Hand-over after the visit to the network operator, equipment rooms

Their technicians keep tools, patch leads and manuals in boxes on top of the racks, and things go missing. They want a lockable drawer that fills 3U of a 19-inch rack. They would take 3,000 a year.

**Fit.** The finished face may be 482.6 x 132.5 mm at most. M6 screws with 16 mm washers go into the front posts on 465.1 x 120.65 mm. The posts leave 450 mm between them. Only the front posts are free, as power strips cover the rear ones. Cable trays start 500 mm behind the front posts, and the cabinet door shuts 30 mm in front of them. Units sit directly above and below and must not be touched.

**Contents.** 20 kg and at least 16 litres. Their meter case, 320 mm wide, 230 mm front to back and 90 mm high, must lift straight out.

**Use.** About ten openings a day for ten years, indoors and dry. Loaded, it should run with under 30 N. Unlocked, it must stay shut by itself. The key must come out whether it is locked or not. Locked, it must hold against a 200 N pull. It is there to stop casual borrowing, not a crowbar. People walk into open drawers, so allow 200 N sideways at the front with the full load in it.

**Handling.** One person fits it, so 14 kg empty at most. The drawer must come off without tools for clearing out, while the rest stays in the rack.

**Money.** Factory cost of 75 euros, hardware included. We are a sheet-metal shop, and there is no budget for dedicated press dies on this job.

---

**What hangs on four screws**

I design for 25 kg of contents and 250 N at the front, a quarter above the brief. With about 12 kg of drawer and housing, 37 kg hangs from the front posts.

Shut is the worst position for the rack screws. The centre of mass is about 210 mm behind the posts, so the moment is 364 N x 0.21 m = 76 N·m. The top of the face bears on the posts and the two lower screws pull, 126 mm below: 76 / 0.126 = 600 N, or 300 N each. Opening the drawer moves the load forward and relieves them, but it then loads the slides most.

**A housing without a floor**

With no rear fixing, the slides need a rigid carrier of their own. I use a sleeve: top, sides and rack ears folded from one sheet, 438 mm wide and 450 deep. A full box would be stiffer, but a 1.5 mm floor adds 0.434 x 0.45 m x 1.5 mm x 7,850 kg/m³ = 2.3 kg. That takes 12.1 kg to 14.4, over the limit. The tray has its own floor, so the sleeve stays open below. A flanged back wall keeps it square and the slides parallel.

The sleeve is 2 mm S355MC steel. I estimate 112 MPa in the ears under 16 mm washers and 152 under 12 mm ones, which would keep off the neighbours; both are still to be tested. I allow 0.6 of yield: 141 MPa in S235, too little for the smaller washers, and 213 in S355MC. Bending stress goes with the inverse square of thickness, so 1.5 mm would give about 270 MPa. The other sheet pieces are S235. The tray, its rear wall, the back wall and a stiffener are 1.5 mm. A 2 mm tray would add 1.1 kg to what the user carries. Aluminium would save mass that the brief doesn't ask for, at a higher sheet price.

**Running out under load**

Plain ledges are the cheapest runners. At 280 mm out, the load sits 75 mm in front of the sleeve and the tray's tail 148 mm inside. The ledges then carry about 443 N down and 149 N up. At a friction of 0.2 that is nearly 120 N to move the drawer, against a target of 30. Ball slides it is.

Full-extension slides would show the whole tray, but they need a third member and put the load about 205 mm in front of the posts. The meter case needs only 230 mm. A two-member slide with 280 mm of travel leaves 261 mm clear between the back of the lock and the sleeve's edge, so I take that and save the money.

The slide is a bought 35.6 x 12.7 mm section, cut by its maker to a 425 mm outer and a 270 mm inner member. The inner member starts 150 mm back on the tray, because its front part would add nothing to the lap. Right out, the members still lap by 139 mm. A pair is rated at 35 kg and carries 25 kg plus about 5 kg of drawer. With a knock from the side I estimate 223 MPa in the inner member, over the 141 that I allow in S235. It is therefore rolled from a steel with a yield of 420 MPa, which allows 252, at a higher price. Two sleeve screws and two tray screws per side lie within the length of the balls in that position.

A detent in the rear bumper holds the drawer shut. A sprung lever on each inner member meets a stop at 280 mm. Its fork then stands 14 mm in front of the sleeve, where a finger can press it to free the drawer.

**Fitting the tray between its neighbours**

Each slide gets 13.1 mm between bare faces, for the 12.7 mm section, the powder and part of the scatter of the bends. Of the 0.8 mm spare over both slides, powder takes 0.32. Four bends at 0.3 mm scatter by about 0.6, more than the 0.48 left, so the room must grow unless the first batch bends closer. The tray is now 407.8 mm wide outside and 404.8 inside. It is 114.2 mm high inside and 411 mm from panel to rear wall: 19 litres.

Its underside is 4 mm above the ears' lower edge, to keep floor sag within our own 3U. The rear wall sits where the open slides bear, and ties the tray's sides there.

**Pulling and locking in 30 mm**

A bow handle deep enough for fingers would crowd the cabinet door. Instead, the front panel's top edge folds forward into a lip, 20 mm beyond the panel's face. It ends 25 mm in front of the posts. The panel is 442 mm wide, which covers the bends of the ears and stays 3.5 mm clear of the rack washers.

A bought cam lock sits in the panel; its key comes out in both positions. The cam swings up behind a keeper in the sleeve's top. A welded bracket would do, but it is one more piece to make and place. I slit a strip 6 mm wide out of the top and press it down 5.5 mm between two ramps. It is loaded in its own plane: 250 N on a 31 mm span gives 250 x 31 / 4 / 12 mm³ = 161 MPa even with free ends, under the 213 that I allow. The cam laps it by 4.2 mm.

A wide, thin top could be lifted off the cam, so a 30 x 8.5 mm channel runs across beneath it, just behind the lock. It clears the tray's rim by 1.8 mm.

**Making 3,000 without dies**

The sleeve goes through the turret punch, because a bridge tool forms the keeper there. Pressing stretches the strip by about 15%, so it is to be tried in S355MC first. The other sheet pieces have no pressed forms and are laser cut. All are folded on the brake with inside radii of one thickness and notches where bends meet.

Spot welds join the pieces, so flanges are 18 to 20 mm wide. The tray's rear wall turns its flanges backward, where both electrodes reach. Powder follows welding, 0.08 mm a face. The bare ears are 481.8 x 132 mm, which leaves room for the coat and the scatter of the bends, and the lock's hole is cut 0.16 mm oversize.

**Order of assembly**

1. Weld the stiffener and back wall into the sleeve, then coat.
2. Weld the rear wall and front panel to the tray, then coat.
3. Screw the outer members into the sleeve with M4 x 8 button screws, toothed washers and nuts outside. The teeth lock the nuts and bond slide to sleeve.
4. Fit the lock, its nut and its cam to the panel.
5. Screw the inner members to the tray with M4 x 10 screws and serrated flange nuts.
6. Push the drawer into its slides.

**Check against the brief**

- Face: met if a bend scatters by no more than 0.3 mm, which a first batch must confirm. The ears come to 481.96 x 132.16 mm coated. That leaves 0.64 mm across, where four bends together scatter by about 0.3 x √4 = 0.6, and 0.34 mm in height, which one bend sets. Ears made smaller by the coat alone would leave nothing for the bends. The drawer's panel tops out at 131.1 mm, and I estimate that play in the screw holes can lift it by 0.75, to 131.85; a panel 1 mm higher would reach 132.85. The slots are on the given pitch.
- Between the posts: met, 447 mm over the screw ends, if the sleeve is centred when it is fitted; the ears' slots let it shift by more than the 1.5 mm a side.
- Depth behind the posts: met, 448 mm of 500. Door: met, 25 mm of 30.
- Contents: 19 litres against 16, met. Meter case: met, 261 mm clear front to back for its 230, 391 mm between screw ends for 320 and 114 mm of height for 90.
- 20 kg: met by the slides' rating with the contents spread out; the ears, and a load heaped at the front, are to be tested.
- Neighbours: missed at the 16 mm rack washers, which overhang the ears by about 2 mm and so lap onto the next units' ears. Washers of 12 mm would stay within our 3U, as the holes are 6.35 mm from its edge: will the operator accept them, and also change any 16 mm ones in the next units' adjoining holes, which would still foul ours (8 + 6 = 14 mm, on holes 12.7 mm apart)? The smaller washer's edge lies 7.55 mm from the sleeve's side instead of 5.55, which raises the ears' stress to about 112 x 7.55 / 5.55 = 152 MPa, under the 213 that I allow in the sleeve. The floor is to be tested: I estimate that it sags 1.5 mm under 25 kg spread out, and 3.3 mm with it on a 200 mm square, against 4 mm. The sleeve's rear hangs from the ears, with about 0.6 mm below it to the end of our 3U, so its droop has to be worked out too.
- Running force, staying shut and ten years of openings: to be tested.
- Key out in both positions: met. 200 N pull when locked: met at the keeper by the sum above; the whole lock is to be tested.
- 200 N sideways: missed by my usual margin at the ear's notch, and the weakest case. With 25 kg and 250 N together I estimate 223 MPa in the inner member, under the 252 that I allow there. The sleeve has a local peak near 235 MPa at the notch under 16 mm washers, and with the longer arm about 235 x 7.55 / 5.55 = 320 under 12 mm ones. Both are below its yield of 355 but over my 213, so the notch needs a reinforcement still to be worked out. The whole is then to be tested.
- Mass: met, 12.1 kg of 14.
- Tool-free removal: met, by pressing both slide levers.
- 75 euros: not costed. Mild steel in all sheet pieces but the sleeve, two-member slides, the pressed keeper and the absence of dies serve it; the stronger steel in the sleeve and the inner members adds to it.

Some weak spots stay open. Prising the top up bends it for good at an estimated 250 N and frees the cam at about 340 N. Is that enough for the operator against casual borrowing? If not, the stiffener must be thicker. The cam's play is 0.84 mm after coating, and tolerances can use it all; the cam's 1 mm bevel then has to draw the drawer in, which is to be tried on the first batch. The sleeve screws pass their nuts by only 0.8 mm. The 16 mm washers also foul a neighbour's of that size in the adjoining holes, 12.7 mm away, which hangs on the operator's answer above.

The model below doesn't have the notch's reinforcement yet. It can't be released until it does, the slides' room, the sleeve's droop, the cost and the open tests are settled and the operator has agreed to the washers and the prising force.

design.py (build123d, millimetres) builds the pieces and their assembly, and ends with product, the parts list, where each made piece names the folder of its shop programs. Its other words: bodies: what moves as one, the first standing still; joins: how the copies of a body hold; joints: a tree, each at 0 in the pose drawn; holds_by: the pair that keeps a setting, or hand, or load; flexible: thin and springy; stops: copies that meet at the end of a range; order: each copy with the way it comes from, and how far; show: about six seconds of the product at work; stands: false if it is held, hung or bolted down; mounted: what a wall, door or bench holds; carries: the load of its use; yearly: how many are made in a year; spec: the ratings, loads, sizes and flows of such a product; tools: tool points with their payload.

FILE: design.py
"""3U locking rack drawer: a folded sleeve with ears, a tray on two ball slides, a lipped front with a cam lock."""
from math import radians, sqrt, tan

from build123d import *


# The sheet pieces are drawn bare and with the drawer shut: y = 0 is the face of the ears, z = 0 their lower edge.

# Rack face, EIA-310 / IEC 60297, 3U, for M6 screws with washers of 16
RACK_W, HEIGHT = 481.8, 132  # with the coat and the bends' scatter it stays within 482.6 x 132.5
RACK_PITCH_X, RACK_PITCH_Z = 465.1, 120.65
SLOT_L, SLOT_W = 10, 7

# Sheet; every inside radius is one thickness
THICK = 2  # sleeve and front panel
THIN = 1.5  # tray, rear wall, back wall and stiffener
COAT = 0.08  # powder on each face
CORNER_R = 2  # corners of the ears and the panel, where hands meet them
RELIEF = 0.5  # corner notches reach this far past a bend
M4_HOLE = 4.3  # ISO 273 fine, 4.14 once coated: the screws' shanks locate the slides

# Sleeve
SLEEVE_W, SLEEVE_D = 438, 450  # 447 over the screws' tips, for 450 between the posts
SLEEVE_SCREWS = (29, 125, 285)
SPARE_HOLES = (365, 436)
KEEPER_L, KEEPER_W, KEEPER_H = 31, 6, 5.5  # a strip of the top, slit and pressed down for the cam
KEEPER_X, KEEPER_Y = -6, 7  # it stands toward the side that the cam swings up from
KEEPER_RAMP = 45
BACK_FLANGE = 20
STIFFENER_Y, STIFFENER_W, STIFFENER_H = 27, 30, 8.5  # a channel under the top, so that the keeper can't be lifted off the cam
INSIDE_W = SLEEVE_W - 2 * THICK

# Two-member ball slide for half-inch side room, bought: the stock section, cut to length by its maker for the tray's rear part
SLIDE_H, SLIDE_W, SLIDE_T = 35.6, 12.7, 1.5
SLIDE_Y, SLIDE_Z = 1, 65.5
SIDE_ROOM = SLIDE_W + 0.4  # room for the coat and the bends' scatter; the slide is drawn filling it
OUTER_L, INNER_L, TRAVEL = 425, 270, 280  # right out, the members still lap by half the travel
OUTER_W, RACE_R = 9.7, 6
INNER_H, INNER_W, INNER_R = 24.5, 9.5, 2
INNER_Y = 150  # the inner member begins this far back on the tray
SLIDE_HOLE, SLIDE_SLOT = 4.2, 8  # each member has one round hole, and slots along it for the other screws
STOP_D, STOP_L, STOP_X = 6, 3, 5.5  # round stop in the outer member's mouth
BALL_D, BALL_Z = 5.5, 13.7
CAGE_Y, CAGE_L = 12, 125  # the balls with the drawer right out; the cage's bridge clears heads to 2.5 high
LEVER_T, LEVER_W, LEVER_RISE = 0.8, 16, 3.8  # the leaf that meets the stop
LEVER_FORK, LEVER_RAMP, LEVER_FOOT = 18, 35, 10
NOSE_L, NOSE_GAP, DETENT_R, DETENT_H, DETENT_Y = 12, 0.2, 2, 1, 6  # the bumper's nose, whose pip holds the drawer shut
WEB_X = SIDE_ROOM - SLIDE_T  # the inner member's web, on the side of the balls

# Drawer
OPEN = 157
GAP = 1.2  # between the shut front and the sleeve
TRAY_W = INSIDE_W - 2 * SIDE_ROOM
TRAY_Z, TRAY_TOP = 4, 119.7  # the loaded floor sags within its own 3U
REAR_Y = 410  # the rear wall's inner face
TRAY_FLANGE = 18  # weld flanges
TRAY_END = REAR_Y + TRAY_FLANGE
TRAY_SCREWS = (203, 347, 395)  # the rear two, over the balls of the open slide
PANEL_W, PANEL_H, PANEL_Z = 442, 129.5, 1.5  # play in the screw holes can lift it by 0.75
PANEL_Y, PANEL_TOP = -GAP - THICK, PANEL_Z + PANEL_H
LIP, LIP_R = 22, 10

# Cam lock with a 3/4-inch double-D barrel, bought; its two keys are packed loose
LOCK_Z = 107.2
LOCK_HOLE_D, LOCK_HOLE_FLATS = 19.3 + 2 * COAT, 16.26 + 2 * COAT  # the standard cut-out once coated
BARREL_D, BARREL_FLATS, BARREL_L = 19, 16, 16
HEAD_D, HEAD_H, PLUG_D = 23, 4, 13
KEYWAY_L, KEYWAY_W, KEYWAY_X, KEYWAY_EYE = 7.5, 2, 1.5, 3.2
LOCK_NUT_AF, LOCK_NUT_H = 22, 3
KEYWAY_DEEP, DRIVE = 11, 9  # the cam sits on a square drive
CAM_L, CAM_W, CAM_T, CAM_R = 21.5, 16, 3, 3
CAM_CRANK, CAM_OFFSET = 11, 2  # the tip is cranked forward, to 1 behind the keeper
CAM_LEAD_W, CAM_LEAD_H = 4, 1  # its bevelled edges draw the drawer home
CAM_SCREW_L, PAN_D, PAN_H, CROSS = 6, 12, 3.1, (4.4, 1, 1.8)  # the cam's screw
LOCK_PLAY = 0.1
GRIP = BARREL_L + 2 * LOCK_PLAY  # from the panel's face to the cam's root

# M4 fasteners, bought
M4, NUT_AF, NUT_H = 4, 7, 3.2  # ISO 4032
WASHER_D, WASHER_T = 8, 0.5  # DIN 6798 A; its teeth lock the nut and bond the slide to the sleeve
FLANGE_NUT_H, NUT_FLANGE_D, NUT_FLANGE_H = 4.6, 10, 0.8  # serrated flange nut, which does the same for the tray
BUTTON_D, BUTTON_H, SOCKET_AF, SOCKET_DEEP = 7.6, 2.2, 2.5, 1.3  # ISO 7380; all heads lie inside the slides, low enough for cage and stop
SLEEVE_SCREW_L, TRAY_SCREW_L = 8, 10

UP = (Align.CENTER, Align.CENTER, Align.MIN)
DOWN = (Align.CENTER, Align.CENTER, Align.MAX)


def folded(t, *corners):
    """Section of a bent sheet. The corners are those of its outside, taken counterclockwise."""
    with BuildSketch(mode=Mode.PRIVATE) as section:
        with BuildLine():
            FilletPolyline(*corners, radius=2 * t)
            offset(amount=t, side=Side.LEFT)
        make_face()
    return section.sketch


def bend_clear(t):
    """From the outside corner of a bend to the end of its notch."""
    return 2 * t + RELIEF


def double_d(d, flats):
    with BuildSketch(mode=Mode.PRIVATE) as outline:
        Circle(d / 2)
        Rectangle(flats, d, mode=Mode.INTERSECT)
    return outline.sketch


def slide_holes(first, *others):
    with BuildSketch(mode=Mode.PRIVATE) as holes:
        with Locations((first, 0)):
            Circle(SLIDE_HOLE / 2)
        with Locations(*[(y, 0) for y in others]):
            SlotOverall(SLIDE_SLOT, SLIDE_HOLE)
    return holes.sketch


def make_sleeve():
    x, clear = SLEEVE_W / 2, bend_clear(THICK)
    with BuildPart() as sleeve:
        with BuildSketch(Plane.XZ):  # top and sides
            add(folded(THICK, (x, 0), (x, HEIGHT), (-x, HEIGHT), (-x, 0)))
        extrude(amount=SLEEVE_D, dir=(0, 1, 0))
        with BuildSketch():  # the sides turn outward into the ears
            with Locations((-x, 0), (x, 0)):
                Rectangle(2 * clear, 2 * clear)
        extrude(amount=HEIGHT, mode=Mode.SUBTRACT)
        with BuildSketch():
            add(folded(THICK, (x - THICK, clear), (x - THICK, 0), (RACK_W / 2, 0)))
            mirror(about=Plane.YZ)
        extrude(amount=HEIGHT)
        ear_ends = sleeve.edges().filter_by(Axis.Y).group_by(Axis.X)
        fillet(ear_ends[0] + ear_ends[-1], CORNER_R)
        with Locations((-x, 0, HEIGHT), (x, 0, HEIGHT)):  # notches where the bends meet
            Box(2 * (clear - THICK), 2 * clear, 2 * clear, mode=Mode.SUBTRACT)
        with BuildSketch(Plane.XZ):
            with Locations((0, HEIGHT / 2)), GridLocations(RACK_PITCH_X, RACK_PITCH_Z, 2, 2):
                SlotOverall(SLOT_L, SLOT_W)
        extrude(amount=-THICK, mode=Mode.SUBTRACT)
        with BuildSketch(Plane.YZ):
            with Locations(*[(y, SLIDE_Z) for y in SLEEVE_SCREWS + SPARE_HOLES]):
                Circle(M4_HOLE / 2)
        extrude(amount=x, both=True, mode=Mode.SUBTRACT)
        spread = THICK * tan(radians(KEEPER_RAMP / 2))  # the keeper's underside, then its hollow; its ramps are drawn unthinned
        for z, length, mode in ((HEIGHT - THICK, KEEPER_L + spread, Mode.ADD), (HEIGHT, KEEPER_L - spread, Mode.SUBTRACT)):
            with BuildSketch(Plane.XZ.offset(-KEEPER_Y)):
                with Locations((KEEPER_X, z - KEEPER_H / 2)):
                    Trapezoid(length, KEEPER_H, KEEPER_RAMP, rotation=180)
            extrude(amount=KEEPER_W / 2, both=True, mode=mode)
    return sleeve.part


def make_back_wall():
    x, top, rim, clear = INSIDE_W / 2, HEIGHT - THICK, SLEEVE_D - BACK_FLANGE, bend_clear(THIN)
    with BuildPart() as wall:
        with BuildSketch(Plane.XY.offset(clear)):  # side flanges
            add(folded(THIN, (x, rim), (x, SLEEVE_D), (-x, SLEEVE_D), (-x, rim)))
        extrude(amount=top - 2 * clear)
        with BuildSketch(Plane.YZ):  # top and bottom flanges
            add(folded(THIN, (rim, 0), (SLEEVE_D, 0), (SLEEVE_D, top), (rim, top)))
        extrude(amount=x - clear, both=True)
        with BuildSketch(Plane.YZ):  # pinned to the sleeve's last holes for welding
            with Locations((SPARE_HOLES[-1], SLIDE_Z)):
                Circle(M4_HOLE / 2)
        extrude(amount=x, both=True, mode=Mode.SUBTRACT)
    return wall.part


def make_stiffener():
    top, rear = HEIGHT - THICK, STIFFENER_Y + STIFFENER_W
    with BuildPart() as channel:
        with BuildSketch(Plane.YZ):
            add(folded(THIN, (rear, top - STIFFENER_H), (rear, top), (STIFFENER_Y, top), (STIFFENER_Y, top - STIFFENER_H)))
        extrude(amount=SLEEVE_W / 2 - bend_clear(THICK), both=True)
    return channel.part


def make_tray():
    x, clear = TRAY_W / 2, bend_clear(THIN)
    front = clear - GAP
    with BuildPart() as tray:
        with BuildSketch(Plane.XZ.offset(-TRAY_END)):  # floor and sides
            add(folded(THIN, (-x, TRAY_TOP), (-x, TRAY_Z), (x, TRAY_Z), (x, TRAY_TOP)))
        extrude(amount=TRAY_END - front)
        with BuildSketch(Plane.YZ):  # the floor's weld flange
            add(folded(THIN, (-GAP, TRAY_Z + TRAY_FLANGE), (-GAP, TRAY_Z), (front, TRAY_Z)))
        extrude(amount=x - clear, both=True)
        with BuildSketch(Plane.XY.offset(TRAY_Z + clear)):  # the sides' weld flanges
            add(folded(THIN, (x - TRAY_FLANGE, -GAP), (x, -GAP), (x, front)))
            mirror(about=Plane.YZ)
        extrude(amount=TRAY_TOP - TRAY_Z - clear, dir=(0, 0, 1))
        with BuildSketch(Plane.XZ.offset(GAP)):  # the weld flanges meet in mitres, which close the floor's corners
            with Locations((-x, TRAY_Z)):
                Rectangle(4 * TRAY_FLANGE, sqrt(2) * RELIEF, rotation=45)
            mirror(about=Plane.YZ)
        extrude(amount=-THIN, mode=Mode.SUBTRACT)
        with BuildSketch(Plane.YZ):
            with Locations(*[(y, SLIDE_Z) for y in TRAY_SCREWS]):
                Circle(M4_HOLE / 2)
        extrude(amount=x, both=True, mode=Mode.SUBTRACT)
    return tray.part


def make_rear_wall():  # it ties the tray's sides where the open slides bear on them
    x, floor, clear = TRAY_W / 2 - THIN, TRAY_Z + THIN, bend_clear(THIN)
    with BuildPart() as wall:
        with BuildSketch(Plane.XY.offset(floor + clear)):  # side flanges
            add(folded(THIN, (-x, TRAY_END), (-x, REAR_Y), (x, REAR_Y), (x, TRAY_END)))
        extrude(amount=TRAY_TOP - floor - clear, dir=(0, 0, 1))
        with BuildSketch(Plane.YZ):  # bottom flange
            add(folded(THIN, (REAR_Y, floor + clear), (REAR_Y, floor), (TRAY_END, floor)))
        extrude(amount=x - clear, both=True)
    return wall.part


def make_front_panel():
    with BuildPart() as panel:
        with BuildSketch(Plane.YZ):
            add(folded(THICK, (-GAP, PANEL_Z), (-GAP, PANEL_TOP), (-GAP - LIP, PANEL_TOP)))
        extrude(amount=PANEL_W / 2, both=True)
        fillet(panel.edges().filter_by(Axis.Z).group_by(Axis.Y)[0], LIP_R)
        fillet(panel.edges().filter_by(Axis.Y).group_by(Axis.Z)[0], CORNER_R)
        with BuildSketch(Plane.XZ.offset(GAP)):
            with Locations((0, LOCK_Z)):
                add(double_d(LOCK_HOLE_D, LOCK_HOLE_FLATS))
        extrude(amount=THICK, mode=Mode.SUBTRACT)
    return panel.part


# Slide members: x = 0 is the outer member's back, y = 0 the member's front end, z = 0 the line of the screws.
def make_outer_member():
    with BuildPart() as member:
        with BuildSketch(Plane.XZ):
            with Locations((RACE_R, 0)):
                SlotOverall(SLIDE_H, 2 * RACE_R, rotation=90)
                SlotOverall(SLIDE_H - 2 * SLIDE_T, 2 * (RACE_R - SLIDE_T), rotation=90, mode=Mode.SUBTRACT)
            Rectangle(2 * OUTER_W, SLIDE_H, mode=Mode.INTERSECT)
        extrude(amount=OUTER_L, dir=(0, 1, 0))
        with BuildSketch(Plane.XZ.offset(-CAGE_Y)):  # the rows of balls as bars over their whole run
            with Locations((RACE_R, 0)), GridLocations(0, 2 * BALL_Z, 1, 2):
                Circle(BALL_D / 2)
        extrude(amount=CAGE_L + TRAVEL / 2, dir=(0, 1, 0))
        with BuildSketch(Plane.XZ), Locations((STOP_X, 0)):
            Circle(STOP_D / 2)
            Rectangle(STOP_X, STOP_D / 2, align=(Align.MAX, Align.CENTER))
        extrude(amount=STOP_L, dir=(0, 1, 0))
        with Locations((0, OUTER_L, 0)):  # end tab behind the bumper
            Box(OUTER_W, SLIDE_T, INNER_H / 2, align=(Align.MIN, Align.MAX, Align.CENTER))
        with BuildSketch(Plane.YZ):
            add(slide_holes(*[y - SLIDE_Y for y in SLEEVE_SCREWS + SPARE_HOLES[:1]]))
        extrude(amount=SLIDE_T, mode=Mode.SUBTRACT)
    return member.part


def make_inner_member():
    with BuildPart() as member:
        with BuildSketch(Plane.XZ):
            RectangleRounded(2 * SIDE_ROOM, INNER_H, INNER_R)
            with Locations((RACE_R, 0)), GridLocations(0, 2 * BALL_Z, 1, 2):
                Circle(BALL_D / 2 + 0.05, mode=Mode.SUBTRACT)
            offset(amount=-SLIDE_T, mode=Mode.SUBTRACT)
            Rectangle(2 * (SIDE_ROOM - INNER_W), SLIDE_H, mode=Mode.SUBTRACT)
            split(bisect_by=Plane.YZ)
        extrude(amount=INNER_L, dir=(0, 1, 0))
        with BuildSketch(Plane.YZ.offset(WEB_X)):  # screw holes, and the detent's hole in the tail
            add(slide_holes(*[y - INNER_Y for y in TRAY_SCREWS]))
            with Locations((INNER_L - DETENT_Y, 0)):
                Circle(SLIDE_HOLE / 2)
        extrude(amount=SLIDE_T, mode=Mode.SUBTRACT)
    return member.part


def make_bumper():  # y = 0 is the face that stops the inner member
    length = SLIDE_Y + OUTER_L - SLIDE_T - INNER_Y - INNER_L
    nose_top = WEB_X - NOSE_GAP
    with BuildPart() as bumper:
        with Locations((SLIDE_T, 0, 0)):
            Box(nose_top - SLIDE_T, length, SLIDE_H - 2 * RACE_R, align=(Align.MIN, Align.MIN, Align.CENTER))
            Box(nose_top - SLIDE_T, NOSE_L, INNER_H / 2, align=(Align.MIN, Align.MAX, Align.CENTER))
        with Locations(Location((nose_top, -DETENT_Y, 0), (0, 90, 0))):
            Cone(DETENT_R, DETENT_R / 3, DETENT_H, align=UP)
    return bumper.part


def make_release_lever():  # x = 0 is the inner member's web, y = 0 the edge that meets the stop
    with BuildPart() as lever:
        with BuildSketch():
            with BuildLine():
                Polyline((0, LEVER_RAMP + LEVER_FOOT), (0, LEVER_RAMP), (-LEVER_RISE, 0), (-LEVER_RISE, -LEVER_FORK))
                offset(amount=LEVER_T, side=Side.RIGHT)
            make_face()
        extrude(amount=LEVER_W / 2, both=True)
        Box(SLIDE_W, LEVER_FORK, STOP_D + 1, align=(Align.MAX, Align.MAX, Align.CENTER), mode=Mode.SUBTRACT)  # a finger presses the fork
    return lever.part


# Lock: z = 0 is the panel's face, the key goes in from +z; unlocked, keyway and cam lie along x.
def make_lock_barrel():
    with BuildPart() as barrel:
        Cylinder(HEAD_D / 2, HEAD_H, align=UP)
        fillet(barrel.edges().sort_by(Axis.Z)[-1], 0.75 * HEAD_H)
        extrude(double_d(BARREL_D, BARREL_FLATS), BARREL_L, dir=(0, 0, -1))
        Hole((PLUG_D + LOCK_PLAY) / 2)
    return barrel.part


def make_lock_plug():  # five sprung wafers and the quarter-turn stop lie inside
    with BuildPart() as plug:
        with Locations((0, 0, HEAD_H)):
            Cylinder(PLUG_D / 2, HEAD_H + GRIP, align=DOWN)
        chamfer(plug.edges().sort_by(Axis.Z)[-1], 0.5)
        with BuildSketch(Plane.XY.offset(HEAD_H)):
            with Locations((KEYWAY_X, 0)):
                Rectangle(KEYWAY_L, KEYWAY_W)
            with Locations((KEYWAY_X - (KEYWAY_L - KEYWAY_W) / 2, 0)):
                Circle(KEYWAY_EYE / 2)
        extrude(amount=-KEYWAY_DEEP, mode=Mode.SUBTRACT)
        with Locations((0, 0, -GRIP)):
            Box(DRIVE, DRIVE, CAM_T - LOCK_PLAY, align=DOWN)
        with Locations((0, 0, -GRIP - CAM_T)):  # tapped M4
            Cylinder(M4 / 2, CAM_SCREW_L + 1, align=UP, mode=Mode.SUBTRACT)
    return plug.part


def make_lock_cam():
    with BuildPart() as cam:
        with BuildSketch() as blade:
            Rectangle(CAM_L, CAM_W, align=(Align.MAX, Align.CENTER))
            Circle(CAM_L, mode=Mode.INTERSECT)
            fillet(blade.vertices().filter_by(lambda v: v.X < 0 and abs(v.Y) > CAM_W / 4), CAM_R)
            Circle(CAM_W / 2)
            Rectangle(DRIVE + LOCK_PLAY, DRIVE + LOCK_PLAY, mode=Mode.SUBTRACT)
        extrude(amount=CAM_T + CAM_OFFSET, both=True)
        with BuildSketch(Plane.XZ):
            with BuildLine():
                Polyline((CAM_W, 0), (-CAM_CRANK, 0), (-CAM_CRANK - CAM_OFFSET, CAM_OFFSET), (-2 * CAM_L, CAM_OFFSET))
                offset(amount=CAM_T, side=Side.LEFT)
            make_face()
        extrude(amount=CAM_W, both=True, mode=Mode.INTERSECT)
        with BuildSketch(Plane.YZ):
            with Locations((CAM_W / 2, CAM_OFFSET)):
                Polygon((0, 0), (-CAM_LEAD_W, 0), (0, -CAM_LEAD_H), align=None)
            mirror(about=Plane.YZ)
        extrude(amount=-CAM_L, mode=Mode.SUBTRACT)
    return cam.part


def make_nut(d, af, h):
    with BuildPart() as nut:
        with BuildSketch():
            RegularPolygon(af / 2, 6, major_radius=False)
            Circle(d / 2, mode=Mode.SUBTRACT)
        extrude(amount=h)
    return nut.part


def make_flange_nut():  # the teeth under the flange are left off
    with BuildPart() as nut:
        add(make_nut(M4, NUT_AF, FLANGE_NUT_H))
        Cylinder(NUT_FLANGE_D / 2, NUT_FLANGE_H, align=UP)
        Hole(M4 / 2)
    return nut.part


def make_toothed_washer():  # drawn pressed flat, without its teeth
    with BuildPart() as washer:
        Cylinder(WASHER_D / 2, WASHER_T, align=UP)
        Hole(M4_HOLE / 2)
    return washer.part


def make_cam_screw():
    with BuildPart() as screw:
        Cylinder(PAN_D / 2, PAN_H, align=UP)
        fillet(screw.edges().sort_by(Axis.Z)[-1], PAN_H / 2)
        Cylinder(M4 / 2, CAM_SCREW_L, align=DOWN)
        with Locations((0, 0, PAN_H)), PolarLocations(0, 2, angular_range=180):
            Box(*CROSS, align=DOWN, mode=Mode.SUBTRACT)
    return screw.part


def make_button_screw(length):
    with BuildPart() as screw:
        Cylinder(BUTTON_D / 2, BUTTON_H, align=UP)
        fillet(screw.edges().sort_by(Axis.Z)[-1], 0.85 * BUTTON_H)
        Cylinder(M4 / 2, length, align=DOWN)
        with BuildSketch(Plane.XY.offset(BUTTON_H)):
            RegularPolygon(SOCKET_AF / 2, 6, major_radius=False)
        extrude(amount=-SOCKET_DEEP, mode=Mode.SUBTRACT)
    return screw.part

if __name__ == "__main__":
    outer, inner, bumper, lever = make_outer_member(), make_inner_member(), make_bumper(), make_release_lever()
    sleeve_screw, washer, sleeve_nut = make_button_screw(SLEEVE_SCREW_L), make_toothed_washer(), make_nut(M4, NUT_AF, NUT_H)
    tray_screw, tray_nut = make_button_screw(TRAY_SCREW_L), make_flange_nut()
    out = Pos(0, -OPEN, 0)
    lock = out * Pos(0, PANEL_Y, LOCK_Z) * Rot(90, 0, 0)
    sides = [Pos(-INSIDE_W / 2, 0, SLIDE_Z), Pos(INSIDE_W / 2, 0, SLIDE_Z) * Rot(0, 180, 0)]  # x points inward
    inward, outward = Rot(0, 90, 0), Rot(0, -90, 0)
    assembly = Compound(children=[
        Pos() * make_sleeve(),  # Sleeve-1
        Pos() * make_back_wall(),  # Back wall-1
        Pos() * make_stiffener(),  # Stiffener-1
        out * make_tray(),  # Tray-1
        out * make_rear_wall(),  # Rear wall-1
        out * make_front_panel(),  # Front panel-1
        *[s * Pos(0, SLIDE_Y, 0) * outer for s in sides],  # Slide outer member
        *[s * Pos(0, INNER_Y + INNER_L, 0) * bumper for s in sides],  # Slide bumper
        *[out * s * Pos(0, INNER_Y, 0) * inner for s in sides],  # Slide inner member
        *[out * s * Pos(WEB_X, SLIDE_Y + STOP_L + TRAVEL, 0) * lever for s in sides],  # Slide release lever
        *[s * Pos(SLIDE_T, y, 0) * inward * sleeve_screw for s in sides for y in SLEEVE_SCREWS],  # Sleeve screw
        *[s * Pos(-THICK, y, 0) * outward * washer for s in sides for y in SLEEVE_SCREWS],  # Toothed washer
        *[s * Pos(-THICK - WASHER_T, y, 0) * outward * sleeve_nut for s in sides for y in SLEEVE_SCREWS],  # Sleeve nut
        *[out * s * Pos(WEB_X, y, 0) * outward * tray_screw for s in sides for y in TRAY_SCREWS],  # Tray screw
        *[out * s * Pos(SIDE_ROOM + THIN, y, 0) * inward * tray_nut for s in sides for y in TRAY_SCREWS],  # Nut
        lock * make_lock_barrel(),  # Lock barrel-1
        lock * make_lock_plug(),  # Lock plug-1
        lock * Pos(0, 0, -THICK - LOCK_NUT_H) * make_nut(BARREL_D, LOCK_NUT_AF, LOCK_NUT_H),  # Lock nut-1
        lock * Pos(0, 0, -GRIP) * make_lock_cam(),  # Lock cam-1
        lock * Pos(0, 0, -GRIP - CAM_T) * Rot(180, 0, 0) * make_cam_screw(),  # Cam screw-1
    ])


def copies(name, *numbers):
    return [f"{name}-{n}" for n in numbers]


SHEET = {"material": "mild steel S235", "finish": "#d5d7d9 paint"}
# A pair of slides carries the rated 25 kg and the drawer's own 5. Lap and cage are longer than a stock 400 slide's (120 and 100), so its rating holds.
SLIDE = (f"partial-extension ball slide {SLIDE_H} x {SLIDE_W} x {OUTER_L}, inner member {INNER_L} of 420 MPa yield, cage {CAGE_L}, opens {TRAVEL}, "
         "35 kg a pair, hold-in detent, release lever")
LOCK = f"cam lock {BARREL_D} x {BARREL_L}, cam {CAM_L} x {CAM_T}, offset {CAM_OFFSET}, 5 wafers, 2 keys, key comes out locked and unlocked"
LEFT, RIGHT = (1, 2, 3), (4, 5, 6)  # the fasteners of each slide
SHUT, FULL = -OPEN, TRAVEL - OPEN

product = {
    "name": "3U locking rackmount drawer",
    "yearly": 3000,

    "pieces": {
        "Sleeve": {"folder": "sleeve", **SHEET, "material": "steel S355MC"},  # for the ears under 12 mm washers
        "Back wall": {"folder": "back_wall", **SHEET},
        "Stiffener": {"folder": "stiffener", **SHEET},
        "Tray": {"folder": "tray", **SHEET},
        "Rear wall": {"folder": "rear_wall", **SHEET},
        "Front panel": {"folder": "front_panel", **SHEET},
        "Slide outer member": {"bought": SLIDE, "material": "zinc steel", "finish": "zinc steel", "grams": 320},
        "Slide inner member": {"bought": SLIDE, "material": "steel, yield 420 MPa", "finish": "zinc steel", "grams": 130},
        "Slide bumper": {"bought": SLIDE, "material": "rubber", "finish": "black rubber", "grams": 5},
        "Slide release lever": {"bought": SLIDE, "material": "spring steel", "finish": "blackened steel", "grams": 5, "flexible": True},
        "Sleeve screw": {"bought": f"ISO7380 M4x{SLEEVE_SCREW_L}", "finish": "zinc steel"},
        "Toothed washer": {"bought": "toothed lock washer M4, DIN 6798 A, zinc plated", "material": "spring steel", "finish": "zinc steel", "grams": 0.14},
        "Sleeve nut": {"bought": "ISO4032 M4", "finish": "zinc steel"},
        "Tray screw": {"bought": f"ISO7380 M4x{TRAY_SCREW_L}", "finish": "zinc steel"},
        "Nut": {"bought": "serrated flange nut M4, class 8, zinc plated", "material": "steel, class 8", "finish": "zinc steel", "grams": 1.46,
                "threads": [{"male": False, "d": M4, "pitch": 0.7, "from": [0, 0, 0], "to": [0, 0, FLANGE_NUT_H]}]},
        "Lock barrel": {"bought": LOCK, "material": "zinc die-cast", "finish": "chrome", "grams": 17,
                        "threads": [{"male": True, "d": BARREL_D, "pitch": 1, "from": [0, 0, 0], "to": [0, 0, -BARREL_L]}]},
        "Lock plug": {"bought": LOCK, "material": "zinc die-cast", "finish": "nickel", "grams": 14,
                      "threads": [{"male": False, "d": M4, "pitch": 0.7, "from": [0, 0, -GRIP - CAM_T], "to": [0, 0, CAM_SCREW_L + 1 - GRIP - CAM_T]}]},
        "Lock cam": {"bought": LOCK, "material": "zinc steel", "finish": "zinc steel", "grams": 8},
        "Cam screw": {"bought": LOCK, "material": "zinc steel", "finish": "zinc steel", "grams": 3,
                      "threads": [{"male": True, "d": M4, "pitch": 0.7, "from": [0, 0, 0], "to": [0, 0, -CAM_SCREW_L]}]},
        "Lock nut": {"bought": LOCK, "material": "zinc steel", "finish": "zinc steel", "grams": 3,
                     "threads": [{"male": False, "d": BARREL_D, "pitch": 1, "from": [0, 0, 0], "to": [0, 0, LOCK_NUT_H]}]},
    },
    "bodies": {
        "sleeve": ["Sleeve-1"],
        "drawer": ["Tray-1", "Rear wall-1", "Front panel-1", "Lock barrel-1", "Lock nut-1", *copies("Slide inner member", 1, 2),
                   *copies("Slide release lever", 1, 2), *copies("Tray screw", *LEFT, *RIGHT), *copies("Nut", *LEFT, *RIGHT)],
        "plug": ["Lock plug-1", "Lock cam-1", "Cam screw-1"],
    },
    # Spot welds, dressed on the faces that show
    "joins": [["Back wall-1", "Sleeve-1", "weld"], ["Stiffener-1", "Sleeve-1", "weld"],
              ["Rear wall-1", "Tray-1", "weld"], ["Front panel-1", "Tray-1", "weld"]],
    "joints": [
        # The detent holds the shut drawer only; with both levers pressed the drawer passes its stop and comes right out
        {"name": "pull", "type": "slide", "on": "sleeve", "moves": "drawer", "at": [0, 0, SLIDE_Z], "axis": [0, -1, 0],
         "range": [SHUT, FULL], "holds_by": ["Slide inner member-1", "Slide bumper-1"]},
        # A key turns the plug, and the wafers hold it at either end; the key is left out
        {"name": "lock", "type": "hinge", "on": "drawer", "moves": "plug", "at": [0, PANEL_Y - OPEN, LOCK_Z], "axis": [0, 1, 0],
         "range": [0, 90], "holds_by": ["Lock plug-1", "Lock barrel-1"]},
    ],
    "stops": [{"joint": "pull", "at": SHUT, "between": ["Slide inner member-1", "Slide bumper-1"]},
              {"joint": "pull", "at": FULL, "between": ["Slide release lever-1", "Slide outer member-1"]}],
    # Both weldments are deburred and coated before any bought part goes on. Each slide member is tightened
    # lying against its screws' shanks on the side that the open drawer's weight presses it to, so it can't settle.
    "order": [
        {"put": ["Sleeve-1"]},
        {"put": ["Stiffener-1"], "from": [0, 0, -1], "travel": 140},
        {"put": ["Back wall-1"], "from": [0, 1, 0], "travel": 30},
        {"put": ["Slide outer member-1", "Slide bumper-1"], "from": [0, -1, 0], "travel": 430},
        {"put": ["Slide outer member-2", "Slide bumper-2"], "from": [0, -1, 0], "travel": 430},
        {"put": copies("Sleeve screw", *LEFT), "from": [1, 0, 0], "travel": 20},
        {"put": copies("Sleeve screw", *RIGHT), "from": [-1, 0, 0], "travel": 20},
        *[{"put": copies(name, *side), "from": [x, 0, 0], "travel": 15} for name in ("Toothed washer", "Sleeve nut") for side, x in ((LEFT, -1), (RIGHT, 1))],
        {"group": "drawer", "steps": [
            {"put": ["Tray-1"]},
            {"put": ["Rear wall-1"], "from": [0, 1, 0], "travel": 30},
            {"put": ["Front panel-1"], "from": [0, -1, 0], "travel": 20},  # the welding jig pins the lock's hole and the tray's screw holes
            {"put": ["Lock barrel-1", "Lock plug-1"], "from": [0, -1, 0], "travel": 30},
            {"put": ["Lock nut-1"], "from": [0, 1, 0], "travel": 30},
            {"put": ["Lock cam-1"], "from": [0, 1, 0], "travel": 15},
            {"put": ["Cam screw-1"], "from": [0, 1, 0], "travel": 15},
            {"put": ["Slide inner member-1", "Slide release lever-1"], "from": [-1, 0, 0], "travel": 20},
            {"put": ["Slide inner member-2", "Slide release lever-2"], "from": [1, 0, 0], "travel": 20},
            {"put": copies("Tray screw", *LEFT), "from": [-1, 0, 0], "travel": 20},
            {"put": copies("Tray screw", *RIGHT), "from": [1, 0, 0], "travel": 20},
            {"put": copies("Nut", *LEFT), "from": [1, 0, 0], "travel": 15},
            {"put": copies("Nut", *RIGHT), "from": [-1, 0, 0], "travel": 15}]},
        {"put": ["@drawer"], "from": [0, -1, 0], "travel": 290},
    ],
    "show": [
        {"move": {"pull": SHUT}, "seconds": 1.2},
        {"move": {"lock": 90}, "seconds": 0.9},
        {"move": {"lock": 0}, "seconds": 0.9},
        {"move": {"pull": FULL}, "seconds": 2},
        {"move": {"pull": 0}, "seconds": 1},
    ],
    "carries": [{"on": ["Tray-1"], "newtons": 250}],
    "stands": False,
    "mounted": ["Sleeve-1"],
    "spec": {
        "size": [RACK_W, None, HEIGHT],
        "grams": 12100,
        "rated_kg": 25,
        "loads": [{"on": "Front panel-1", "newtons": 250, "way": [1, 0, 0]},  # a knock from the side
                  {"on": "Front panel-1", "newtons": 250, "way": [0, -1, 0]}],  # a full pull
        "mates": [["Sleeve-1", "rack 19 3U"]],
        # Unlocked, emptied and with both levers pressed, the drawer is drawn out by its lip; the sleeve stays screwed to the rack
        "swap": {"pull": [0, -1, 0], "grip": "Front panel-1", "release": "lock", "tools": False},
    },
}
